Subject: Wooden build-your-own robot, about feelings

Hello,

We sell learning toys under our own brand and have them made under contract. We'd like a wooden robot for children of three and up, which they build themselves while learning to name feelings. It needs a body with two arms, two removable legs and four interchangeable heads: happy, sad, angry and surprised. Children should tell the heads apart by shape and touch. We'll print the faces.

The robot must both stand and sit. Fitting a leg should teach a different hand movement from fitting a head. Arms should move with under 5 N at the hand and stay where they're put. A head should pull off with no more than 25 N, yet hold when the robot is lifted by it. The surprised head should answer a finger press of under 10 N with a noise. No batteries.

Standing with its arms down, it may be at most 220 mm high, 135 mm wide and 75 mm deep with any head, and weigh at most 320 g with one head on. It should stay up on a 5 degree slope.

Safety comes first. No loose item may fit inside the 31.7 mm small-parts cylinder. Whatever a child can grip must withstand a 90 N pull, apart from heads and legs coming off as intended. A fitted foot and a shoulder must also take 90 N sideways. Anything in the arms that flexes must survive 30 cycles of 60 degrees each way. Homes are dry in winter and damp in summer, and everything must still fit.

We plan 20,000 sets a year, at no more than €11 each ex works. The maker is a woodturning and toy workshop. It can pay for two small plastics moulds at most. It has people for gluing and assembly, but no time to fit pieces to each other by hand.

Kind regards

# The design

## What a child's hands do to it

The hardest load is 90 N across a fitted foot. It acts about 62 mm below the body, and the leg pries about its own rim, 12 mm from its axis. Whatever holds the leg therefore sees 90 × 62.5 / 12 = 470 N.

Noses, hands and shoulder balls would each fit the small-parts cylinder if they came off, so every one of them must hold 90 N. Wood also moves: a 13 mm peg grows by roughly 0.2 mm from a dry room to a damp one. Fits between loose items need more play than that.

## Three joints, three hand movements

| Joint | Option | Verdict |
|---|---|---|
| Head | Magnet | A swallowing hazard if it works loose |
| Head | Plain wooden push peg | 0.2 mm of swelling turns a snug fit into a stuck one |
| Head | Grooved stud in sprung fingers | **Chosen**: the springs absorb the swelling |
| Leg | Snap fit | Must resist 470 N of prying, yet release for a child |
| Leg | Coarse screw | **Chosen**: strong, and a different movement |
| Arms | One axle through the body | Moves both arms together and runs through the neck socket |
| Arms | A sprung pin for each arm | **Chosen** |
| Limb | One solid wire | 6.6% strain in the flexing test, bent within 10 mm |
| Limb | Sixteen thin strands | **Chosen**: 2.6% for the same holding moment |

The body is a solid beech block, 70 × 40 × 70 mm. At about 0.7 g/cm³ it weighs 137 g before boring, so the 320 g limit doesn't force a hollow, glued-up box. Its grain runs upright.

## Standing and sitting on the same legs

Two threaded holes in the underside serve for standing and two in the belly for sitting. All four take the same ABS liner. Threads cut in the block would need four tapping operations, and the belly pair, running across the grain, would swell out of round.

The leg carries a 16 × 3 mm thread cut in its own wood, with 0.5 mm of play on the diameter. The liner has a single turn of ridge. Two straight mould cores can form that, so the tool needs no unscrewing core; the cost aim and the mould budget decide this. The 470 N gives about 4.5 MPa of shear in the ridge and 4.8 MPa in the leg's thread. Beech shears along the grain at about 10 MPa, and though prying loads one side of the thread hardest, the peak there is only about 6.5 MPa if leg and liner stay rigid. Ring barbs and epoxy hold the liner, at about 1 MPa over its 6.5 mm barbed length.

The feet are 34 mm across with a 5 mm sole radius, which leaves 12 mm from centre to edge of the flat. The centre of mass is about 105 mm up, so the figure tips at atan(12/105), a little over 6°. A foot as narrow as the 25 mm leg would tip at about 4°.

For sitting, the leg axes are 25.5 mm above the underside, so the feet clear the table by 8.5 mm. The legs move the centre of mass about 12 mm forward, and the flat underside reaches 17 mm forward.

## A neck that clicks but doesn't seize

Each head has a 12.9 mm beech stud with a groove. It turns between guides of 13.2 mm in a moulded acetal socket. Four fingers, 1.3 mm thick and 4.5 mm wide, carry barbs 12.8 mm above their roots.

Each finger has a stiffness of about 3.2 N/mm and spreads 0.95 mm: 4 × 3.2 × 0.95 = 12 N outward. The groove's 45° flank turns this into about 12 N of pull before friction and creep. I expect 10 to 19 N. Strain at the root is about 1.1%.

Acetal takes no glue, so a 3 × 20 mm wood screw holds the socket down.

## Arms that stay put

A wooden pin is glued into each shoulder ball and turns in a wooden bush. A spring under the pin's head presses the ball onto the bush.

| Movement | Needed to hold | Available |
|---|---|---|
| Shoulder | 7 N mm, for 10 g at the hand | about 34 N mm of friction, from a 13 N spring |
| Cord | less than 7 N mm | about 90 N mm before the strands yield |

A child needs 34 / 70.5 = 0.5 N at the hand to turn the shoulder, and 90 / 58 = 1.6 N to bend the cord. The shoulder therefore moves first.

With 90 N across the ball, the pin bends with 90 × 11.2 / 48 = 21 MPa; beech breaks at about 110 MPa. Each end of the cord's core is a steel eye with a 3 mm wooden pin through it, and the braid is glued as well. In the hand, 90 N shears the dowel with 6.4 MPa and bends it across the 7.1 mm cord hole with 90 × 7.1 / 4 / 2.65 = 60 MPa.

## Four heads from common pieces

The sad head is a cylinder with a felt-lined recess, the happy head a grooved cube, the angry head a blunt pyramid and the surprised head a ball, so shape and touch tell them apart. One peg shape makes all twelve noses and ears, and one stud serves all four heads. Each peg is glued 9 mm deep: 90 N over its surface is 0.35 MPa.

The ball's 60 mm diameter follows from what it holds: a 30 mm chamber, the peg holes and just over 3 mm of wood between them. A button squeezes a bought bellows by 5 mm. Air passes the reed and leaves through a vent outside the neck socket's rim, so the torso doesn't block it.

## What the workshop makes and buys

| Pieces | Material | Process and what it asks |
|---|---|---|
| Torso | beech | Sawn from moulded stock; one 22.5 mm bit bores all liner and neck pockets |
| Legs, feet, hands, shoulder balls, bushes, pins, studs, pegs, plug, button | beech | Turned, so round wherever possible |
| Sad and surprised heads | beech | Turned, then drilled |
| Happy and angry heads | beech | Sawn from strip, then routed and drilled |
| Liner | ABS | Moulded; straight cores |
| Neck socket | acetal | Moulded; floor windows release the barbs |
| Shoulder spring | stainless steel 304 | Coiled |
| Felt disc | felt | Die-cut |
| Wired cord, squeaker, neck screw, slip washers, hand dowels | various | Bought |

The squeaker's order must state its 0.2 mm fold wall, because thicker folds are too stiff for a child. There is no wiring; the cords are the only flexible runs.

## Building and repairing it

1. Press and glue the liners into the torso, then screw in the neck socket.
2. Glue each cord into its shoulder ball and hand, and add the hand dowel.
3. Pass the pin through spring, washer and bush into the ball, and clamp it until the glue sets. Then glue the bush into the torso.
4. Glue the feet to the legs and screw the legs in.
5. Glue up the heads. Button and squeaker enter the ball from below, and the plug closes it.

Heads and legs are replaceable. The neck socket can be unscrewed. Arms and squeaker are sealed in for safety and can't be repaired.

## Check against the brief

| Target | Verdict |
|---|---|
| 220 × 135 × 75 mm | Met: 119 wide; with the surprised head 200 high and 66 deep, or 72 deep with that head turned sideways |
| 320 g | Likely, not certain: about 280 g with the sad head, under 300 g with the heaviest, the surprised one; beech of about 0.8 g/cm³ would reach the limit, so the timber order must cap density |
| Stands on 5°, and sits | Met with arms down, at about 6°; with both arms straight forward it tips at about 5°, which is to be tested; if it falls, the sole radius must shrink |
| Head off below 25 N, holds the robot | Met by estimate, 10 to 19 N against under 3 N of weight; to be tested |
| Arms below 5 N, stay put | Met: 0.5 and 1.6 N |
| Press below 10 N | Estimated at 7 N; to be tested |
| Small parts | Met: the smallest loose item, a leg, has a 34 mm foot |
| 90 N pulls and side loads | Met by calculation; fitted feet and glued samples, the felt disc among them, to be load-tested |
| 30 flexing cycles | Estimated at about 140; to be tested |
| Fits in damp and dry rooms | Met at the legs: 0.5 mm of play for about 0.25 mm of swelling. Not shown at the neck: 0.3 mm less 0.2 mm leaves 0.1 mm for turning and moulding tolerances, which must be agreed, or the stud thinned |
| 20,000 a year, two moulds, no hand fitting | Moulds met: liner and socket. Machine time for 32 turned pieces a set, 640,000 a year, is to be worked out; avoiding hand fitting depends on turning within the glued joints' 0.1 mm of play |
| €11 | Not costed, and quotes are needed before release; served by the shared liner, stud and peg, and by the straight-core mould |

The weak spots stay open. The arm strands will tire in the end; arms flexed to failure must show that the sleeve keeps broken ends in, or it must be thicker. The neck's play lets a head tilt by about 3°. Only about 2 mm of wood separates the neck pocket from each shoulder bore.

design.py (build123d, millimetres) builds the pieces and their assembly, and ends with product, the parts list, where each made piece names the folder of its shop programs. Its other words: bodies: what moves as one, the first standing still; joins: how the copies of a body hold; joints: a tree, each at 0 in the pose drawn; holds_by: the pair that keeps a setting, or hand, or load; lifted: off the floor for this move; flexible: thin and springy; stops: copies that meet at the end of a range; followers: pushed along until they touch; springs: their two ends; order: each copy with the way it comes from, and how far; show: about six seconds of the product at work; comes_out: pulls right out; beside: lies by the product; limbs: a latch, tab or flap that bends as part of its piece; yearly: how many are made in a year; spec: the ratings, loads, sizes and flows of such a product; turn: leaves its place by turning.

FILE: design.py
"""Wooden toy: a body with bendable arms, two screw-in legs and four snap-on heads. It has no motor and no electrics."""

import math

from build123d import *


GLUE = 0.1  # play of a glued dowel or moulding, taken off its diameter
LEAD, SMALL_LEAD = 0.5, 0.3  # lead-in chamfers
EASE = 0.8  # radius of a sanded edge
DRAFT = 0.6  # degrees, on the mouldings
SLOPE = math.tan(math.radians(DRAFT))
DRILL_POINT = 118
ROOTED = 0.2  # how far a barb reaches into its wall, or a cut past the face
ON_BASE = (Align.CENTER, Align.CENTER, Align.MIN)
BELOW = (Align.CENTER, Align.CENTER, Align.MAX)

# Torso
TORSO_W, TORSO_D, TORSO_H, TORSO_R = 70, 40, 70, 3
LEG_X, BELLY_Z, SHOULDER_Z = 20, 25.5, 60
POCKET_D = 22.5  # one Forstner bit bores for the liners and the neck socket
SCREW_HOLE_D, BELLY_DEPTH, SPUR_D = 16.5, 26, 3  # the spur leaves its mark in the floor
HIP_DEPTH = 13
INSERT_R = (POCKET_D - GLUE) / 2

# Leg thread, 16 x 3 right-hand
THREAD_D, THREAD_DEPTH, PITCH, FLANK = 16, 1.25, 3, 30
GROOVE_FLAT, RIDGE_FLAT = 0.7, 0.6
SCREW_L, RELIEF_D, RELIEF_W = 12.5, 13.2, 2.65
THREAD_ROOT_D = THREAD_D - 2 * THREAD_DEPTH
FLANK_SLOPE = math.tan(math.radians(FLANK))

# Leg liner: two in the belly, and two in the underside
# Its thread is one turn of ridge just inside the mouth; two straight cores form it, and meet in a hairline gap between its ends
LINER_L, LINER_OPENING, LINER_MOUTH_R = 8, 14, 1
RIDGE_Z = 1.5  # the line of the crest, where it crosses +X
RIDGE_START, RIDGE_ARC = 2.5, 358  # the depth at which the ridge begins, and how far round it runs
# Ring barbs are pressed into the pocket; epoxy fills the grooves between them and locks the ring in, and two keys stop it turning
LINER_RIM, RINGS, RING_D, RING_ROOT_D, RING_LAND, RING_BACK, KEY_ARC = 1.5, 3, 22.6, 21, 0.4, 0.2, 12
RIDGE_TURN = 360 * (RIDGE_START - RIDGE_Z) / PITCH
THREAD_PLAY = GROOVE_FLAT + (LINER_OPENING - THREAD_ROOT_D) * FLANK_SLOPE - RIDGE_FLAT
GROOVE_Z = RIDGE_Z - THREAD_PLAY / 2  # the tightened leg bears on the far flanks

# Leg and foot; on soles of this size the figure stands a slope of about 6 degrees
LEG_D, LEG_L = 25, 55
FOOT_D, FOOT_H, SOLE_R = 34, 15, 5
TENON_D, TENON_L = 15, 10

# Shoulder: a wooden pin is glued into the ball and turns in a bush. A spring under its head draws the ball's flat onto the bush with 13 N.
# The flat rubs with 22 N mm and the spring's washer with 12, so the arm stays where it is put and cannot spring back
SHOULDER_D, SHOULDER_FLAT = 25, 11.2
BUSH_D, BUSH_L, BUSH_PROUD, BUSH_BORE = 14, 13, 0.8, 8.3
PIN_D, PIN_IN, PIN_HEAD_D, PIN_HEAD_H = 8, 9.5, 11, 2.5
SPIGOT_L = 10  # the pin's tip passes through the eye of the arm's core, into the far side of the ball
WASHER_D, WASHER_BORE, WASHER_T = 11.5, 8.2, 1
SPRING_D, SPRING_WIRE, SPRING_COILS, SPRING_L, SPRING_FREE = 10.5, 0.8, 2, 5, 11.5
PIN_ROOM_D, PIN_ROOM_DEPTH = 12, 21.5
JOURNAL_L = BUSH_L + WASHER_T + SPRING_L
SPIGOT_DEPTH = PIN_IN + SPIGOT_L + LEAD

# Arm: bought braid that keeps the curve it is given, by a core of soft wire
HAND_D, CORD_D, CORD_FREE = 20, 7, 48
# The core is a twisted hank of thin strands, which bend far with little strain, in a sleeve that covers the wire's ends.
# It yields at about 90 N mm, well over what turns the shoulder, and ends in an eye in each ball
STRANDS, STRAND_D, CORE_D, EYE_BORE, EYE_T, EYE_STEM = 16, 0.5, 3, 3.2, 1.7, 10
CORD_HOLE_D, CORD_LEAD, CORD_PAST = 7.1, 1, 1.8  # the hole runs this far past the eye's centre, and its point stops the eye
BRAID_SHORT = 4.2  # the braid is glued in, up to this far from the eye's centre
LOCK_D, LOCK_L, LOCK_PAST = 3, 16, 6.5  # a dowel from the back of the hand, through the eye; its end is filled and touched up
HAND_EYE = 1.5  # past the hand's centre
LOCK_HOLE_D = LOCK_D + GLUE
RIGHT_SWING, RIGHT_BENDS = 23, ((95, 8), (-144, 27))
LEFT_SWING, LEFT_BENDS = 13, ((95, 28), (72, 34))

# Neck: a grooved stud turns between ribbed guides; springy fingers click onto its groove's flank and draw the head down
STUD_D, STUD_OUT, STUD_END_R = 12.9, 7.5, 1.5
STUD_TENON_D, STUD_TENON_L, STUD_IN = 10, 9.5, 10  # the stud's shoulder seats on the head
GROOVE_D, GROOVE_TOP, GROOVE_BOTTOM = 10.9, 2.2, 3.2
SOCKET_L, SOCKET_PROUD, SOCKET_FLOOR, SOCKET_WALL, RIB_T = 18.5, 0.5, 2, 1.2, 1.2
SOCKET_BORE = 13.2  # the guides keep the head upright, with room for the stud to swell in damp air
NECK_SCREW_D, NECK_SCREW_L, NECK_SCREW_HOLE_D, PILOT_D, HUB_D = 3, 20, 3.2, 2.1, 8.5  # a wood screw holds the socket's floor down
FINGERS, FINGER_T, FINGER_W, SLOT_W, FINGER_TOP, ROOT_R = 4, 1.3, 4.5, 1.2, 1.4, 0.4
BARB_D, BARB_LAND, BARB_PRELOAD = 11, 0.3, 0.45  # seated, each finger is still sprung by the preload
STUD_R = STUD_D / 2
FINGER_SPREAD = math.degrees(math.asin((FINGER_W + SLOT_W) / SOCKET_BORE))
PILOT_DEPTH = NECK_SCREW_L - SOCKET_FLOOR + LEAD
GROOVE_DEPTH = STUD_R - GROOVE_D / 2
BARB_Z = GROOVE_BOTTOM + (BARB_D - GROOVE_D) / 2 + BARB_PRELOAD

# Noses and ears: one domed peg
PEG_D, PEG_OUT = 9, 6
PEG_IN = 9  # bare wood, for the glue

# Sad head
CYLINDER_D, CYLINDER_H = 45, 50
RECESS_D, RECESS_DEPTH, FELT_D, FELT_T = 32, 3.5, 31.6, 2

# Happy head
CUBE, CUBE_R = 45, 1
SLITS, SLIT_W, SLIT_DEPTH, SLIT_PITCH = 5, 3, 5, 8

# Angry head
PYRAMID_W, PYRAMID_H, PYRAMID_ANGLE, PYRAMID_PEG_Z = 50, 47, 63.5, 22
PYRAMID_LAND, PYRAMID_HIP_R, PYRAMID_EDGE_R = 1.5, 1.5, 1

# Surprised head: the button squeezes a bellows, whose air leaves by the reed, the duct and the vent
BALL_D, BALL_CENTRE, BALL_H = 60, 23, 50.7
BUTTON_D, BUTTON_HOLE_D, BUTTON_TOP, BUTTON_CROWN = 19, 21, 59.5, 1.5
GUIDE_D, GAP_DEPTH = 19.5, 3  # below the open gap the hole closes in and guides the stem
CHAMBER_D, CHAMBER_TOP, STROKE, SKIRT_D, SKIRT_BORE = 30, 42, 5, 29.2, 24
PLUG_D, PLUG_H, DUCT_W, DUCT_DEPTH, VENT_D, VENT_X = 32, 20, 3, 6, 2, 12.5
BELLOWS_D, BELLOWS_WAIST, BELLOWS_H, BELLOWS_FREE, BELLOWS_FOLDS, BELLOWS_WALL = 22, 16, 18, 20, 4, 0.2  # thin folds, for a child's finger
NOZZLE_D, NOZZLE_L, NOZZLE_WALL, NOZZLE_SEAT_D, REED_L, REED_BORE = 7.3, 4, 0.4, 7, 11, 3
SKIRT_Z, BELLOWS_TOP = PLUG_H + STROKE, PLUG_H + BELLOWS_H

# Where things stand; the spare heads stand on their studs
HIP_Z = FOOT_H + LEG_L
NECK_Z = HIP_Z + TORSO_H + SOCKET_PROUD
ARM_X = TORSO_W / 2 + BUSH_PROUD + SHOULDER_FLAT
HEAD_TURN, BELLY_TURN = 5, 120
BODY, NECK = Pos(0, 0, HIP_Z), Pos(0, 0, NECK_Z)
WORN = NECK * Rot(0, 0, HEAD_TURN)
SPARE_BALL, SPARE_CUBE, SPARE_PYRAMID = (Pos(x, y, STUD_OUT) for x, y in ((122, -30), (145, 45), (205, 60)))


def facing(origin, normal):
    return Location(Plane(origin, z_dir=normal))


def way(place):
    """The direction of a place's Z."""
    return Plane(place).z_dir


def pyramid_half_width(z):
    return PYRAMID_W / 2 - max(z - PYRAMID_LAND, 0) / math.tan(math.radians(PYRAMID_ANGLE))


def peg_places(out, z, lean=0):
    """The nose, the right ear and the left ear, on faces that lean back by lean."""
    return [Rot(0, 0, turn) * Pos(0, -out, z) * Rot(90 - lean, 0, 0) for turn in (0, -90, 90)]


UNDERSIDE = facing((0, 0, 0), (0, 0, -1))
HIPS = [facing((x, 0, 0), (0, 0, -1)) for x in (-LEG_X, LEG_X)]
BELLIES = [facing((x, -TORSO_D / 2, BELLY_Z), (0, -1, 0)) for x in (-LEG_X, LEG_X)]
SHOULDERS = [facing((side * TORSO_W / 2, 0, SHOULDER_Z), (side, 0, 0)) for side in (-1, 1)]
SHOULDER_MOUTH, HAND_MOUTH = facing((SHOULDER_D / 2, 0, 0), (1, 0, 0)), Pos(0, 0, HAND_D / 2)
LOCK_MOUTH = facing((0, HAND_D / 2, -HAND_EYE), (0, 1, 0))
CYLINDER_PEGS = peg_places(CYLINDER_D / 2, CYLINDER_H / 2)
CUBE_PEGS = peg_places(CUBE / 2, CUBE / 2)
PYRAMID_PEGS = peg_places(pyramid_half_width(PYRAMID_PEG_Z), PYRAMID_PEG_Z, 90 - PYRAMID_ANGLE)
BALL_PEGS = peg_places(BALL_D / 2, BALL_CENTRE)


def point_length(d):
    return d / 2 / math.tan(math.radians(DRILL_POINT / 2))


def bore(d, depth, lead=LEAD, pointed=False):
    """Cuts a blind hole down from each of the current places: flat from a Forstner bit, or pointed from a twist drill."""
    Cylinder(d / 2, depth, align=BELOW, mode=Mode.SUBTRACT)
    if lead:
        Cone(d / 2 - lead, d / 2 + lead, 2 * lead, align=BELOW, mode=Mode.SUBTRACT)
    if pointed:
        with Locations((0, 0, -depth)):
            Cone(0, d / 2, point_length(d), align=BELOW, mode=Mode.SUBTRACT)


def half_section(*points):
    """A closed outline of (radius, height) points, to be revolved about Z."""
    with BuildSketch(Plane.XZ) as section:
        with BuildLine():
            Polyline(*points, close=True)
        make_face()
    return section.sketch


def helical(section, radius, z, turns=1):
    """A section that lies on +X, swept along the leg's thread."""
    with BuildPart(mode=Mode.PRIVATE) as swept:
        with BuildLine():
            path = Helix(PITCH, turns * PITCH, radius, center=(0, 0, z))
        sweep(section, path, is_frenet=True)
    return swept.part


def thread_form(r_tip, flat, r_base, z, turns=1):
    """A thread's groove or ridge, which is flat wide at its tip and widens toward r_base."""
    wide = flat + 2 * abs(r_base - r_tip) * FLANK_SLOPE
    return helical(half_section((r_tip, z - flat / 2), (r_base, z - wide / 2), (r_base, z + wide / 2), (r_tip, z + flat / 2)), r_tip, z, turns)


def make_torso():
    with BuildPart() as torso:
        Box(TORSO_W, TORSO_D, TORSO_H, align=ON_BASE)
        fillet(torso.edges(), TORSO_R)
        with Locations(*HIPS):
            bore(POCKET_D, LINER_L, SMALL_LEAD)
            bore(SCREW_HOLE_D, HIP_DEPTH, lead=0)
        with Locations(*BELLIES):
            bore(POCKET_D, LINER_L, SMALL_LEAD)
            bore(SCREW_HOLE_D, BELLY_DEPTH, lead=0)
            with Locations((0, 0, -BELLY_DEPTH)):
                Cone(0, SPUR_D / 2, SPUR_D / 2, align=BELOW, mode=Mode.SUBTRACT)
        with Locations((0, 0, TORSO_H)):
            bore(POCKET_D, SOCKET_L - SOCKET_PROUD, SMALL_LEAD)
            bore(PILOT_D, SOCKET_L - SOCKET_PROUD + PILOT_DEPTH, lead=0, pointed=True)
        with Locations(*SHOULDERS):
            bore(BUSH_D, BUSH_L - BUSH_PROUD, SMALL_LEAD)
            bore(PIN_ROOM_D, PIN_ROOM_DEPTH, lead=0)
    return torso.part


def make_liner():
    """The face is at z = 0, and the leg screws in toward +z."""
    step, root = (LINER_L - LINER_RIM) / RINGS, RING_ROOT_D / 2
    tooth = [(root, RING_BACK), (root, RING_BACK + RING_LAND), (RING_D / 2, 2 * RING_BACK + RING_LAND), (RING_D / 2, 2 * (RING_BACK + RING_LAND))]
    barbs = [(r, LINER_RIM + k * step + z) for k in range(RINGS) for r, z in tooth]
    ring = half_section((SCREW_HOLE_D / 2, 0), (INSERT_R, 0), (INSERT_R, LINER_RIM), *barbs, (root, LINER_L), (SCREW_HOLE_D / 2, LINER_L))
    key = half_section((root - ROOTED, LINER_RIM), (INSERT_R, LINER_RIM), *barbs[-2:], (root, LINER_L), (root - ROOTED, LINER_L))
    ridge = thread_form(LINER_OPENING / 2, RIDGE_FLAT, SCREW_HOLE_D / 2 + ROOTED, RIDGE_START, RIDGE_ARC / 360)
    with BuildPart() as liner:
        revolve(ring, Axis.Z)
        fillet(liner.faces().sort_by(Axis.Z)[0].inner_wires()[0].edges(), LINER_MOUTH_R)
        with Locations(Rot(0, 0, RIDGE_TURN)):
            add(ridge)
        for turn in (90, -90):
            revolve(Rot(0, 0, turn - KEY_ARC / 2) * key, Axis.Z, KEY_ARC)
    return liner.part


def make_leg():
    """The shoulder that seats on the torso is at z = 0; the screw is cut on the leg itself."""
    tenon, end, point = (TENON_D - GLUE) / 2, -LEG_L - TENON_L, (THREAD_D - RELIEF_D) / 2
    blank = half_section((0, end), (tenon - LEAD, end), (tenon, end + LEAD), (tenon, -LEG_L), (LEG_D / 2, -LEG_L), (LEG_D / 2, -LEAD),
                         (LEG_D / 2 - LEAD, 0), (RELIEF_D / 2, 0), (RELIEF_D / 2, RELIEF_W), (THREAD_D / 2, RELIEF_W),
                         (THREAD_D / 2, SCREW_L - point), (RELIEF_D / 2, SCREW_L), (0, SCREW_L))
    groove = thread_form(THREAD_ROOT_D / 2, GROOVE_FLAT, THREAD_D / 2 + ROOTED, GROOVE_Z)
    with BuildPart() as leg:
        revolve(blank, Axis.Z)
        with Locations(*(Pos(0, 0, turn * PITCH) for turn in range(round(SCREW_L / PITCH)))):
            add(groove, mode=Mode.SUBTRACT)
    return leg.part


def make_foot():
    with BuildPart() as foot:
        Cylinder(FOOT_D / 2, FOOT_H, align=ON_BASE)
        fillet(foot.edges().sort_by(Axis.Z)[0], SOLE_R)
        fillet(foot.edges().sort_by(Axis.Z)[-1], EASE)
        with Locations((0, 0, FOOT_H)):
            bore(TENON_D, TENON_L + LEAD)
    return foot.part


def make_bush():
    """The face that the ball turns on is at z = 0."""
    with BuildPart() as bush:
        Cylinder((BUSH_D - GLUE) / 2, BUSH_L, align=ON_BASE)
        chamfer(bush.edges().sort_by(Axis.Z)[-1], SMALL_LEAD)
        with Locations((0, 0, BUSH_L)):
            bore(BUSH_BORE, BUSH_L, SMALL_LEAD)
    return bush.part


def make_washer():
    with BuildPart() as washer:
        Cylinder(WASHER_D / 2, WASHER_T, align=ON_BASE)
        Hole(WASHER_BORE / 2)
    return washer.part


def make_spring():
    """At its fitted length."""
    with BuildPart() as spring:
        Cylinder(SPRING_D / 2, SPRING_L, align=ON_BASE)
        Hole(SPRING_D / 2 - SPRING_WIRE)
    return spring.part


def make_pin():
    """The ball's flat is at z = 0, with the glued end and its spigot below it."""
    spigot, shank, tip, top = LOCK_D / 2, (PIN_D - GLUE) / 2, -PIN_IN - SPIGOT_L, JOURNAL_L + PIN_HEAD_H
    section = half_section((0, tip), (spigot - LEAD, tip), (spigot, tip + LEAD), (spigot, -PIN_IN), (shank - SMALL_LEAD, -PIN_IN), (shank, SMALL_LEAD - PIN_IN),
                           (shank, JOURNAL_L), (PIN_HEAD_D / 2, JOURNAL_L), (PIN_HEAD_D / 2, top - LEAD), (PIN_HEAD_D / 2 - LEAD, top), (0, top))
    with BuildPart() as pin:
        revolve(section, Axis.Z)
    return pin.part


def make_shoulder():
    """The centre is at the origin; the pin enters from +z and the cord from +x."""
    with BuildPart() as shoulder:
        Sphere(SHOULDER_D / 2, rotation=(0, 0, 180))
        split(bisect_by=Plane.XY.offset(SHOULDER_FLAT), keep=Keep.BOTTOM)
        with Locations((0, 0, SHOULDER_FLAT)):
            bore(PIN_D, PIN_IN, SMALL_LEAD)
            bore(LOCK_HOLE_D, SPIGOT_DEPTH, lead=0, pointed=True)
        with Locations(SHOULDER_MOUTH):
            bore(CORD_HOLE_D, SHOULDER_D / 2 + CORD_PAST, CORD_LEAD, pointed=True)
    return shoulder.part


def make_hand():
    """The centre is at the origin; the cord enters from +z and the dowel from +y."""
    with BuildPart() as hand:
        Sphere(HAND_D / 2)
        with Locations(HAND_MOUTH):
            bore(CORD_HOLE_D, HAND_D / 2 + HAND_EYE + CORD_PAST, CORD_LEAD, pointed=True)
        with Locations(LOCK_MOUTH):
            bore(LOCK_HOLE_D, HAND_D / 2 + LOCK_PAST, lead=0, pointed=True)
    return hand.part


def make_dowel():
    """The end that goes in first is at z = 0."""
    with BuildPart() as dowel:
        Cylinder(LOCK_D / 2, LOCK_L, align=ON_BASE)
        chamfer(dowel.edges().sort_by(Axis.Z)[0], LEAD)
    return dowel.part


def cord_frames(bends):
    """Frames with Z along the cord: where it leaves the shoulder, at the middle and end of each bend, and, untwisted, at the hand's centre."""
    frames = [Pos(0, 0, SHOULDER_D / 2)]
    for turn, angle in bends:
        start, centre = frames[-1] * Rot(0, 0, turn), Pos(CORD_FREE / len(bends) / math.radians(angle), 0, 0)
        frames += [start * centre * Rot(0, part * angle, 0) * centre.inverse() for part in (0.5, 1)]
    return [*frames, frames[-1] * Pos(0, 0, HAND_D / 2) * Rot(0, 0, -sum(turn for turn, angle in bends))]


def posed_cord(bends):
    """The shoulder ball's centre is at the origin."""
    *curve, hand = cord_frames(bends)
    points, eye = [frame.position for frame in curve], hand * Pos(0, 0, HAND_EYE) * Rot(180, 0, 0)
    with BuildPart() as cord:
        with BuildLine() as path:
            Line((0, 0, BRAID_SHORT), points[0])
            for k in range(len(bends)):
                ThreePointArc(*points[2 * k:2 * k + 3])
            Line(points[-1], (eye * Pos(0, 0, BRAID_SHORT)).position)
        with BuildSketch(Plane.XY.offset(BRAID_SHORT)):
            Circle(CORD_D / 2)
        sweep(path=path.wire())
        with Locations(Location(), eye):
            Cylinder(CORE_D / 2, EYE_STEM, align=ON_BASE, mode=Mode.SUBTRACT)
    return cord.part


def make_right_cord():
    return posed_cord(RIGHT_BENDS)


def make_left_cord():
    return posed_cord(LEFT_BENDS)


def make_eye():
    """A looped end of the core. Its centre is at the origin, it is open along Y, and the core runs on toward +z."""
    loop = (EYE_BORE + EYE_T) / 2
    with BuildPart() as eye:
        Torus(loop, EYE_T / 2, rotation=(90, 0, 0))
        with BuildSketch(Plane.XY.offset(loop + ROOTED)):
            Circle(CORE_D / 2)
        extrude(amount=EYE_STEM - loop - ROOTED)
    return eye.part


def make_stud():
    """The head's underside is at z = 0."""
    tenon = (STUD_TENON_D - GLUE) / 2
    section = half_section((0, STUD_TENON_L), (tenon - LEAD, STUD_TENON_L), (tenon, STUD_TENON_L - LEAD), (tenon, 0), (STUD_R, 0),
                           (STUD_R, GROOVE_DEPTH - GROOVE_TOP), (GROOVE_D / 2, -GROOVE_TOP), (GROOVE_D / 2, -GROOVE_BOTTOM),
                           (STUD_R, -GROOVE_BOTTOM - GROOVE_DEPTH), (STUD_R, -STUD_OUT), (0, -STUD_OUT))
    with BuildPart() as stud:
        revolve(section, Axis.Z)
        fillet(stud.edges().sort_by(Axis.Z)[0], STUD_END_R)
    return stud.part


def guide_radius(z):
    """The guides close in downward, for the upper core; their bore holds halfway down the stud."""
    return SOCKET_BORE / 2 + (z + STUD_OUT / 2) * SLOPE


def finger_radius(z):
    """The fingers' faces open out downward, for the blades of the lower core."""
    return guide_radius(0) - z * SLOPE


def under_barb(k):
    """The room from a barb down through its window in the floor."""
    barb, heel = BARB_D / 2, BARB_D / 2 - finger_radius(-BARB_Z) - BARB_Z
    section = half_section((HUB_D / 2, -SOCKET_L), (finger_radius(-SOCKET_L), -SOCKET_L), (finger_radius(heel), heel), (barb, -BARB_Z))
    with BuildPart(mode=Mode.PRIVATE) as room:
        revolve(Rot(0, 0, k * 360 / FINGERS - FINGER_SPREAD) * section, Axis.Z, 2 * FINGER_SPREAD)
    return room.part


def make_socket():
    """The rim that the head turns on is at z = 0."""
    floor, barb, inside = SOCKET_FLOOR - SOCKET_L, BARB_D / 2, INSERT_R - SOCKET_WALL
    back, pitch, sink = finger_radius(floor) + FINGER_T, 360 / FINGERS, NECK_SCREW_D - NECK_SCREW_HOLE_D / 2
    cup = half_section((NECK_SCREW_HOLE_D / 2, -SOCKET_L), (INSERT_R - SOCKET_L * SLOPE, -SOCKET_L), (INSERT_R, 0), (inside, 0),
                       (inside + floor * SLOPE, floor), (back, floor), (back + floor * SLOPE, 0), (guide_radius(0) + SMALL_LEAD, 0),
                       *((guide_radius(z), z) for z in (-SMALL_LEAD, floor)), (NECK_SCREW_D, floor), (NECK_SCREW_HOLE_D / 2, floor - sink))
    root = finger_radius(-BARB_Z) + ROOTED
    heel = barb - root - BARB_Z
    catch = half_section((root, -FINGER_TOP), (finger_radius(-FINGER_TOP), -FINGER_TOP), (barb, BARB_LAND - BARB_Z), (barb, heel), (root, heel))
    with BuildPart() as socket:
        revolve(cup, Axis.Z)
        chamfer(socket.faces().sort_by(Axis.Z)[0].outer_wire().edges(), LEAD)
        fillet(socket.faces().filter_by(Plane.XY).filter_by_position(Axis.Z, floor - 0.1, floor + 0.1).sort_by(SortBy.AREA)[0].edges(), ROOT_R)
        for k in range(FINGERS):
            revolve(Rot(0, 0, k * pitch - FINGER_SPREAD) * catch, Axis.Z, 2 * FINGER_SPREAD)
            add(under_barb(k), mode=Mode.SUBTRACT)
        with BuildSketch(Plane.XY.offset(floor)):
            with PolarLocations(SOCKET_BORE / 2, FINGERS):
                with GridLocations(0, FINGER_W + SLOT_W, 1, 2):
                    Rectangle(3 * FINGER_T, SLOT_W)
        extrude(amount=-floor, taper=-DRAFT, mode=Mode.SUBTRACT)
        with PolarLocations(SOCKET_BORE / 2, FINGERS):
            Box(3 * FINGER_T, FINGER_W + SLOT_W, FINGER_TOP, align=BELOW, mode=Mode.SUBTRACT)
        with BuildSketch(Plane.XY.offset(floor)):  # ribs tie the guides to the wall
            with PolarLocations((back + inside) / 2, FINGERS, start_angle=pitch / 2):
                Rectangle(inside - back + FINGER_T, RIB_T)
        extrude(amount=-floor - LEAD, taper=DRAFT)
    return socket.part


def make_neck_screw():
    """The top of the countersunk head is at z = 0."""
    r, point = NECK_SCREW_D / 2, 1.2 * NECK_SCREW_D
    with BuildPart() as screw:
        revolve(half_section((0, 0), (2 * r, 0), (r, -r), (r, point - NECK_SCREW_L), (0.1, -NECK_SCREW_L), (0, -NECK_SCREW_L)), Axis.Z)
    return screw.part


def make_peg():
    """A nose or an ear; the head's face is at z = 0."""
    r = (PEG_D - GLUE) / 2
    with BuildPart() as peg:
        with BuildSketch(Plane.XZ):
            with BuildLine():
                Polyline((0, PEG_OUT), (0, -PEG_IN), (r - LEAD, -PEG_IN), (r, LEAD - PEG_IN), (r, PEG_OUT - r))
                RadiusArc((r, PEG_OUT - r), (0, PEG_OUT), -r)
            make_face()
        revolve(axis=Axis.Z)
    return peg.part


def make_cylinder_head():
    with BuildPart() as head:
        Cylinder(CYLINDER_D / 2, CYLINDER_H, align=ON_BASE, rotation=(0, 0, 90))
        fillet(head.edges().filter_by(GeomType.CIRCLE), EASE)
        with Locations((0, 0, CYLINDER_H)):
            bore(RECESS_D, RECESS_DEPTH)
        with Locations(UNDERSIDE):
            bore(STUD_TENON_D, STUD_IN)
        with Locations(*CYLINDER_PEGS):
            bore(PEG_D, PEG_IN, SMALL_LEAD, pointed=True)
    return head.part


def make_felt():
    with BuildPart() as felt:
        Cylinder(FELT_D / 2, FELT_T, align=ON_BASE)
    return felt.part


def make_cube_head():
    with BuildPart() as head:
        Box(CUBE, CUBE, CUBE, align=ON_BASE)
        fillet(head.edges(), CUBE_R)
        with BuildSketch(Plane.XY.offset(CUBE)):
            with GridLocations(SLIT_PITCH, 0, SLITS, 1):
                Rectangle(SLIT_W, CUBE)
        extrude(amount=-SLIT_DEPTH, mode=Mode.SUBTRACT)
        with Locations(UNDERSIDE):
            bore(STUD_TENON_D, STUD_IN)
        with Locations(*CUBE_PEGS):
            bore(PEG_D, PEG_IN, SMALL_LEAD, pointed=True)
    return head.part


def make_pyramid_head():
    with BuildPart() as head:
        for z in (0, PYRAMID_LAND, PYRAMID_H):
            with BuildSketch(Plane.XY.offset(z)):
                RectangleRounded(2 * pyramid_half_width(z), 2 * pyramid_half_width(z), PYRAMID_HIP_R)
        loft(ruled=True)
        fillet(head.edges().group_by(Axis.Z)[-1], PYRAMID_EDGE_R)
        fillet(head.edges().group_by(Axis.Z)[0], EASE)
        with Locations(UNDERSIDE):
            bore(STUD_TENON_D, STUD_IN, SMALL_LEAD, pointed=True)
        with Locations(*PYRAMID_PEGS):
            bore(PEG_D, PEG_IN, SMALL_LEAD, pointed=True)
    return head.part


def make_ball_head():
    with BuildPart() as head:
        with Locations((0, 0, BALL_CENTRE)):
            Sphere(BALL_D / 2, rotation=(0, 0, 90))
        split(bisect_by=Plane.XY)
        split(bisect_by=Plane.XY.offset(BALL_H), keep=Keep.BOTTOM)
        with Locations(UNDERSIDE):
            bore(PLUG_D, PLUG_H)
            bore(CHAMBER_D, CHAMBER_TOP, lead=0)
            bore(GUIDE_D, BALL_D, lead=0)
        with Locations((0, 0, BALL_H)):
            bore(BUTTON_HOLE_D, GAP_DEPTH, lead=0)
        with Locations(*BALL_PEGS):
            bore(PEG_D, PEG_IN, SMALL_LEAD, pointed=True)
    return head.part


def make_button():
    """Drawn at its height in the ball head. Stem and skirt guide it; the skirt keeps it in, and lands on the plug."""
    with BuildPart() as button:
        with BuildSketch(Plane.XZ):
            with BuildLine():
                Polyline((0, BUTTON_TOP), (0, SKIRT_Z), (SKIRT_D / 2, SKIRT_Z), (SKIRT_D / 2, CHAMBER_TOP - LEAD), (SKIRT_D / 2 - LEAD, CHAMBER_TOP),
                         (BUTTON_D / 2, CHAMBER_TOP), (BUTTON_D / 2, BUTTON_TOP - BUTTON_CROWN))
                TangentArc((0, BUTTON_TOP), (BUTTON_D / 2, BUTTON_TOP - BUTTON_CROWN), tangent=(1, 0))
            make_face()
        revolve(axis=Axis.Z)
        fillet(button.edges().filter_by(GeomType.CIRCLE).filter_by_position(Axis.Z, CHAMBER_TOP + 1, BUTTON_TOP).sort_by(SortBy.LENGTH)[-1], EASE)
        with Locations(Pos(0, 0, SKIRT_Z) * UNDERSIDE):
            bore(SKIRT_BORE, BELLOWS_TOP - SKIRT_Z)
    return button.part


def make_plug():
    with BuildPart() as plug:
        Cylinder((PLUG_D - GLUE) / 2, PLUG_H, align=ON_BASE, rotation=(0, 0, 180))
        chamfer(plug.edges().sort_by(Axis.Z)[-1], LEAD)
        with Locations(UNDERSIDE):
            bore(STUD_TENON_D, STUD_IN)
        with Locations((0, 0, PLUG_H)):
            bore(NOZZLE_SEAT_D, DUCT_DEPTH)
        with BuildSketch(Plane.XY.offset(PLUG_H)):
            Rectangle(PLUG_D / 2, DUCT_W, align=(Align.MIN, Align.CENTER))
        extrude(amount=-DUCT_DEPTH, mode=Mode.SUBTRACT)
        with Locations((VENT_X, 0, PLUG_H)):
            Hole(VENT_D / 2)
    return plug.part


def make_bellows():
    """It stands on z = 0, with its nozzle down."""
    folds = [((BELLOWS_D if k % 2 else BELLOWS_WAIST) / 2, k * BELLOWS_H / (2 * BELLOWS_FOLDS)) for k in range(2 * BELLOWS_FOLDS + 1)]
    inside = [(r - 2 * BELLOWS_WALL, min(max(z, BELLOWS_WALL), BELLOWS_H - BELLOWS_WALL)) for r, z in folds]
    throat = NOZZLE_D / 2 - NOZZLE_WALL
    section = half_section((throat, -NOZZLE_L), (NOZZLE_D / 2, -NOZZLE_L), (NOZZLE_D / 2, 0), *folds, (0, BELLOWS_H),
                           (0, BELLOWS_H - BELLOWS_WALL), *inside[::-1], (throat, BELLOWS_WALL))
    with BuildPart() as bellows:
        revolve(section, Axis.Z)
    return bellows.part


def make_reed():
    # The tube that holds the reed in the bellows' nozzle
    with BuildPart() as reed:
        with Locations((0, 0, -NOZZLE_L)):
            Cylinder(NOZZLE_D / 2 - NOZZLE_WALL, REED_L, align=ON_BASE)
        Hole(REED_BORE / 2)
    return reed.part


class Arm:
    """The places along one arm. top, elbow and end have Z along the cord; axle has Z into the torso."""

    def __init__(self, number, name, side, swing, bends):
        self.number, self.name, self.side = number, name, side
        self.cord, self.eyes = f"{name.capitalize()} cord-1", (f"Core eye-{number}", f"Core eye-{number + 2}")
        self.top = BODY * Pos(side * ARM_X, 0, SHOULDER_Z) * Rot(180 - swing, 0, 0)
        frames = cord_frames(bends)
        self.elbow, self.end = self.top * frames[len(bends)], self.top * frames[-1]
        self.axle = self.top * Location(Plane((0, 0, 0), x_dir=(0, 0, 1), z_dir=(-side, 0, 0)))
        self.seat = self.axle * Pos(0, 0, SHOULDER_FLAT)
        self.hand = self.end * Rot(180, 0, 0)
        self.lock = self.hand * facing((0, -LOCK_PAST, -HAND_EYE), way(LOCK_MOUTH))


RIGHT, LEFT = ARMS = Arm(1, "right", -1, RIGHT_SWING, RIGHT_BENDS), Arm(2, "left", 1, LEFT_SWING, LEFT_BENDS)
LEGS = [(1, "right", -LEG_X), (2, "left", LEG_X)]
HEAD_PLACES = [WORN, SPARE_CUBE, SPARE_PYRAMID, SPARE_BALL]
PEG_PLACES = [[head * peg for peg in pegs] for head, pegs in zip(HEAD_PLACES, (CYLINDER_PEGS, CUBE_PEGS, PYRAMID_PEGS, BALL_PEGS))]

if __name__ == "__main__":
    liner, leg, foot, stud, peg = make_liner(), make_leg(), make_foot(), make_stud(), make_peg()
    bush, washer, spring, pin = make_bush(), make_washer(), make_spring(), make_pin()
    shoulder, hand, eye, dowel = make_shoulder(), make_hand(), make_eye(), make_dowel()
    assembly = Compound(children=[
        BODY * make_torso(),  # Torso-1
        *[BODY * hole * Rot(180, 0, 0) * liner for hole in HIPS],  # Liner
        *[BODY * hole * Rot(180, 0, 0) * Rot(0, 0, BELLY_TURN) * liner for hole in BELLIES],  # Liner
        NECK * make_socket(),  # Neck socket-1
        NECK * Pos(0, 0, SOCKET_FLOOR - SOCKET_L) * make_neck_screw(),  # Neck screw-1
        *[BODY * hole * Rot(180, 0, 0) * leg for hole in HIPS],  # Leg
        *[Pos(x, 0, 0) * foot for x in (-LEG_X, LEG_X)],  # Foot
        *[arm.axle * shoulder for arm in ARMS],  # Shoulder ball
        *[arm.seat * bush for arm in ARMS],  # Shoulder bush
        *[arm.seat * Pos(0, 0, BUSH_L) * washer for arm in ARMS],  # Slip washer
        *[arm.seat * Pos(0, 0, BUSH_L + WASHER_T) * spring for arm in ARMS],  # Shoulder spring
        *[arm.seat * pin for arm in ARMS],  # Shoulder pin
        RIGHT.top * make_right_cord(),  # Right cord-1
        LEFT.top * make_left_cord(),  # Left cord-1
        *[arm.top * Rot(0, 0, 90) * eye for arm in ARMS],  # Core eye
        *[arm.hand * Pos(0, 0, -HAND_EYE) * eye for arm in ARMS],  # Core eye
        *[arm.hand * hand for arm in ARMS],  # Hand
        *[arm.lock * dowel for arm in ARMS],  # Hand dowel
        WORN * make_cylinder_head(),  # Sad head-1
        WORN * Pos(0, 0, CYLINDER_H - RECESS_DEPTH) * make_felt(),  # Felt-1
        SPARE_CUBE * make_cube_head(),  # Happy head-1
        SPARE_PYRAMID * make_pyramid_head(),  # Angry head-1
        SPARE_BALL * make_ball_head(),  # Surprised head-1
        SPARE_BALL * make_button(),  # Button-1
        SPARE_BALL * Pos(0, 0, PLUG_H) * make_bellows(),  # Bellows-1
        SPARE_BALL * Pos(0, 0, PLUG_H) * make_reed(),  # Reed-1
        SPARE_BALL * make_plug(),  # Plug-1
        *[head * stud for head in HEAD_PLACES],  # Stud
        PEG_PLACES[0][0] * peg,  # Blue nose-1
        PEG_PLACES[1][0] * peg,  # Yellow nose-1
        PEG_PLACES[2][0] * peg,  # Red nose-1
        PEG_PLACES[3][0] * peg,  # Orange nose-1
        *[place * peg for places in PEG_PLACES for place in places[1:]],  # Ear
    ])

WOOD = "beech"
BLUE, YELLOW, RED, ORANGE, GREY = "#4aa5d2 paint", "#eeb012 paint", "#cc2a2e paint", "#e8701e paint", "#d8d4d0 paint"
CREAM = "#d9c6ac plastic"
SQUEAKER = f"bellows squeaker {BELLOWS_D} x {BELLOWS_FREE} with reed, wall {BELLOWS_WALL}, free length {BELLOWS_FREE}"
CORD_L = CORD_FREE + (SHOULDER_D + HAND_D) / 2 + HAND_EYE  # from eye to eye
WIRED_CORD = f"wired cord {CORD_D} x {CORD_L:g}: cotton braid on {STRANDS} x {STRAND_D} annealed steel strands in a PVC sleeve, looped ends"
HEADS = ["Sad head-1", "Happy head-1", "Angry head-1", "Surprised head-1"]
PEGS = [[f"{colour} nose-1", f"Ear-{2 * k + 1}", f"Ear-{2 * k + 2}"] for k, colour in enumerate(("Blue", "Yellow", "Red", "Orange"))]
STUDS = [f"Stud-{k + 1}" for k in range(len(HEADS))]
UP, DOWN = [0, 0, 1], [0, 0, -1]


def wooden(folder, finish=WOOD):
    return {"folder": folder, "material": WOOD, "finish": finish}


def put(copy, start, travel):
    return {"put": [copy], "from": start, "travel": travel}


def head_steps(k, *inside):
    """A head is glued up aside, then snapped on or set down."""
    pegs = [put(copy, way(place), 15) for copy, place in zip(PEGS[k], PEG_PLACES[k])]
    name = HEADS[k].split()[0].lower()
    return [{"group": name, "steps": [{"put": [HEADS[k]]}, *inside, *pegs, put(STUDS[k], DOWN, 20)]}, put(f"@{name}", UP, 20)]


def arm_steps(arm):
    """Balls on the cord, the pin through spring, washer and bush into the ball, clamped until its glue has set, then the bush into the torso."""
    n, inward = arm.number, way(arm.axle)
    axle = [{"put": [f"Shoulder pin-{n}"]}, *(put(f"{piece}-{n}", -inward, 40) for piece in ("Shoulder spring", "Slip washer", "Shoulder bush"))]
    steps = [{"put": [arm.cord, *arm.eyes]}, put(f"Shoulder ball-{n}", -way(arm.top), 25), put(f"Hand-{n}", way(arm.end), 25),
             put(f"Hand dowel-{n}", way(arm.lock), 25), {"group": f"{arm.name} axle", "steps": axle}, put(f"@{arm.name} axle", inward, 25)]
    return [{"group": f"{arm.name} arm", "steps": steps}, put(f"@{arm.name} arm", -inward, 25)]


def leg_steps(n, name, x):
    return [{"group": f"{name} leg", "steps": [{"put": [f"Leg-{n}"]}, put(f"Foot-{n}", DOWN, 15)]},
            {**put(f"@{name} leg", DOWN, 15), "lead": PITCH, "at": [x, 0, HIP_Z]}]


def arm_joints(arm, straight, bend):
    """The shoulder turns all round once the cord is bent clear of the body."""
    n, name = arm.number, arm.name
    return [{"name": f"{name} shoulder", "type": "hinge", "on": "torso", "moves": f"{name} arm", "at": arm.top.position, "axis": [-1, 0, 0],
             "after": {f"{name} elbow": straight}, "holds_by": [f"Shoulder ball-{n}", f"Shoulder bush-{n}"]},
            {"name": f"{name} elbow", "type": "hinge", "on": f"{name} arm", "moves": f"{name} hand", "at": arm.elbow.position,
             "axis": way(arm.elbow).cross(Vector(-arm.side, -1, 0)).normalized(), "range": bend, "flexes": arm.cord}]


def finger_limb(k):
    turn, floor = Rot(0, 0, k * 360 / FINGERS), SOCKET_FLOOR - SOCKET_L
    half = (FINGER_W + SLOT_W) / 2
    corners = [(turn * Pos(BARB_D / 2 - 1, -half, floor + 0.1)).position, (turn * Pos(finger_radius(floor) + FINGER_T + ROOT_R, half, 0)).position]
    root = NECK * turn * Pos(finger_radius(floor) + FINGER_T / 2, 0, floor)
    return {"name": f"finger {k + 1}", "of": "Neck socket-1", "box": [[pick(a, b) for a, b in zip(*corners)] for pick in (min, max)],
            "at": root.position, "axis": Plane(root).y_dir, "range": [0, 6]}


product = {
    "name": "Wooden toy",
    "yearly": 20000,
    "pieces": {
        "Torso": wooden("torso"),
        "Liner": {"folder": "liner", "material": "ABS", "finish": CREAM},
        "Neck socket": {"folder": "socket", "material": "acetal (POM)", "finish": CREAM, "flexible": True},  # only its four fingers bend
        "Neck screw": {"bought": f"WOOD {NECK_SCREW_D}x{NECK_SCREW_L}"},
        "Leg": wooden("leg"),
        "Foot": wooden("foot", RED),
        "Shoulder ball": wooden("shoulder", YELLOW),
        "Shoulder bush": wooden("bush"),
        "Slip washer": {"bought": f"nylon washer DIN 7603 {PIN_D} x {WASHER_D} x {WASHER_T}", "material": "PA6", "finish": "white plastic"},
        "Shoulder spring": {"folder": "spring", "material": "stainless steel 304", "finish": "stainless steel"},
        "Shoulder pin": wooden("pin"),
        **{f"{arm.name.capitalize()} cord": {"bought": WIRED_CORD, "material": "fabric", "finish": "white fabric", "grams": 3} for arm in ARMS},
        "Core eye": {"bought": WIRED_CORD, "material": "mild steel S235", "finish": "zinc steel"},
        "Hand": wooden("hand", BLUE),
        "Hand dowel": {"bought": f"beech dowel {LOCK_D} x {LOCK_L}", "material": WOOD, "finish": BLUE},
        "Sad head": wooden("cylinder_head"),
        "Felt": {"folder": "felt", "material": "felt", "finish": "#7fa8e0 felt"},
        "Happy head": wooden("cube_head"),
        "Angry head": wooden("pyramid_head"),
        "Surprised head": wooden("ball_head"),
        "Button": wooden("button", ORANGE),
        "Bellows": {"bought": SQUEAKER, "material": "LDPE", "finish": "white plastic", "flexible": True},
        "Reed": {"bought": SQUEAKER, "material": "PP", "finish": "white plastic"},
        "Plug": wooden("plug"),
        "Stud": wooden("stud"),
        "Blue nose": wooden("peg", BLUE),
        "Yellow nose": wooden("peg", YELLOW),
        "Red nose": wooden("peg", RED),
        "Orange nose": wooden("peg", ORANGE),
        "Ear": wooden("peg", GREY),
    },
    "bodies": {
        "torso": ["Torso-1"],
        "head": [HEADS[0], "Felt-1", STUDS[0], *PEGS[0]],
        **{f"{arm.name} arm": [*(f"{piece}-{arm.number}" for piece in ("Shoulder ball", "Shoulder pin")), arm.cord, arm.eyes[0]] for arm in ARMS},
        **{f"{arm.name} hand": [f"Hand-{arm.number}", f"Hand dowel-{arm.number}", arm.eyes[1]] for arm in ARMS},
        **{f"{name} leg": [f"Leg-{n}", f"Foot-{n}"] for n, name, x in LEGS},
        "button": ["Button-1"],
    },
    "joins": [
        *([f"Liner-{n}", "Torso-1", how] for n in range(1, 5) for how in ("press", "glue")),
        *([f"Foot-{n}", f"Leg-{n}", "glue"] for n in (1, 2)),
        *([f"Shoulder bush-{n}", "Torso-1", "glue"] for n in (1, 2)),
        *([f"Shoulder pin-{n}", f"Shoulder ball-{n}", "glue"] for n in (1, 2)),
        *([f"Hand dowel-{n}", f"Hand-{n}", "glue"] for n in (1, 2)),
        *([eye, f"{ball}-{arm.number}", "glue"] for arm in ARMS for eye, ball in zip(arm.eyes, ("Shoulder ball", "Hand"))),
        *([arm.cord, f"{ball}-{arm.number}", "glue"] for arm in ARMS for ball in ("Shoulder ball", "Hand")),
        *([peg, head, "glue"] for head, pegs in zip(HEADS, PEGS) for peg in pegs),
        *([stud, seat, "glue"] for stud, seat in zip(STUDS, [*HEADS[:3], "Plug-1"])),
        ["Felt-1", "Sad head-1", "glue"],
        ["Bellows-1", "Plug-1", "press"],
        ["Plug-1", "Surprised head-1", "glue"],
    ],
    "joints": [
        # Any of the four heads goes on here; it turns without end, and all four fingers hold it
        {"name": "neck", "type": "turn-slide", "on": "torso", "moves": "head", "at": NECK.position, "axis": UP,
         "range": {"slide": [0, 20], "turn": [-180, 180]}, "comes_out": True, "holds_by": ["finger 1", "Stud-1"]},
        *arm_joints(RIGHT, straight=-25, bend=[-90, 70]),
        *arm_joints(LEFT, straight=-45, bend=[-90, 40]),
        # The tightened thread locks itself. For sitting, each leg screws into the liner in the belly in the same way
        *({"name": f"{name} leg screw", "type": "screw", "on": "torso", "moves": f"{name} leg", "at": [x, 0, HIP_Z], "axis": UP, "pitch": PITCH,
           "range": [-4.5 * 360, 0], "comes_out": True, "lifted": True} for n, name, x in LEGS),
        {"name": "squeak", "type": "slide", "on": "torso", "moves": "button", "at": (SPARE_BALL * Pos(0, 0, CHAMBER_TOP)).position, "axis": DOWN, "range": [0, STROKE]},
    ],
    "stops": [
        *({"joint": f"{name} leg screw", "at": 0, "between": [f"Leg-{n}", f"Liner-{n}"]} for n, name, x in LEGS),
        {"joint": "squeak", "at": 0, "between": ["Button-1", "Surprised head-1"]},
        {"joint": "squeak", "at": STROKE, "between": ["Button-1", "Plug-1"]},
    ],
    "limbs": [finger_limb(k) for k in range(FINGERS)],
    "followers": [{"joint": f"finger {k + 1}", "between": ["Neck socket-1", "Stud-1"], "toward": -1} for k in range(FINGERS)],
    "springs": [
        *({"copy": f"Shoulder spring-{arm.number}", "from": ["torso", (arm.seat * Pos(0, 0, BUSH_L + WASHER_T)).position],
           "to": [f"{arm.name} arm", (arm.seat * Pos(0, 0, JOURNAL_L)).position]} for arm in ARMS),
        {"copy": "Bellows-1", "from": ["torso", (SPARE_BALL * Pos(0, 0, PLUG_H)).position], "to": ["button", (SPARE_BALL * Pos(0, 0, BELLOWS_TOP)).position]},
    ],
    "beside": [*HEADS[1:], *STUDS[1:], *(peg for pegs in PEGS[1:] for peg in pegs), "Plug-1", "Button-1", "Bellows-1", "Reed-1"],
    "order": [
        {"put": ["Torso-1"]},
        {"put": ["Liner-1", "Liner-2"], "from": DOWN, "travel": 15},
        {"put": ["Liner-3", "Liner-4"], "from": [0, -1, 0], "travel": 15},
        put("Neck socket-1", UP, 20),
        put("Neck screw-1", UP, 40),
        *(step for arm in ARMS for step in arm_steps(arm)),
        *(step for place in LEGS for step in leg_steps(*place)),
        *head_steps(0, put("Felt-1", UP, 10)),
        *head_steps(1),
        *head_steps(2),
        *head_steps(3, put("Button-1", DOWN, 65),
                    {"group": "squeaker", "steps": [{"put": ["Plug-1"]}, {"put": ["Bellows-1", "Reed-1"], "from": UP, "travel": 10}]},
                    put("@squeaker", DOWN, 45)),
    ],
    "show": [
        {"move": {"neck.turn": -45, "right shoulder": 150, "right elbow": -30, "left shoulder": 40, "left elbow": -45}, "seconds": 1.2},
        {"move": {"neck.turn": 45, "right elbow": 15, "left shoulder": 110, "squeak": STROKE}, "seconds": 1},
        {"move": {"neck.turn": 0, "neck.slide": 20, "right shoulder": 40, "right elbow": -30, "left shoulder": 165, "squeak": 0}, "seconds": 1},
        {"move": {"neck.slide": 0, "right shoulder": 0, "right elbow": 0, "left shoulder": 0, "left elbow": 0}, "seconds": 1},
        {"move": {"right leg screw": -1440, "left leg screw": -1440}, "seconds": 1},
        {"move": {"right leg screw": 0, "left leg screw": 0}, "seconds": 1},
    ],
    # The loads are the toy standard's 90 N pull on what a child can grip, and the same force across a foot and a shoulder.
    "spec": {"grams": 280,
             "loads": [{"on": "Blue nose-1", "newtons": 90, "way": way(PEG_PLACES[0][0])}, {"on": "Shoulder ball-2", "newtons": 90, "way": [1, 0, 0]},
                       {"on": "Hand-1", "newtons": 90, "way": way(RIGHT.end)}, {"on": "Shoulder ball-1", "newtons": 90, "way": DOWN},
                       {"on": "Neck socket-1", "newtons": 90, "way": UP},
                       {"on": "Foot-1", "newtons": 90, "way": DOWN}, {"on": "Foot-2", "newtons": 90, "way": [0, 1, 0]}]},
}
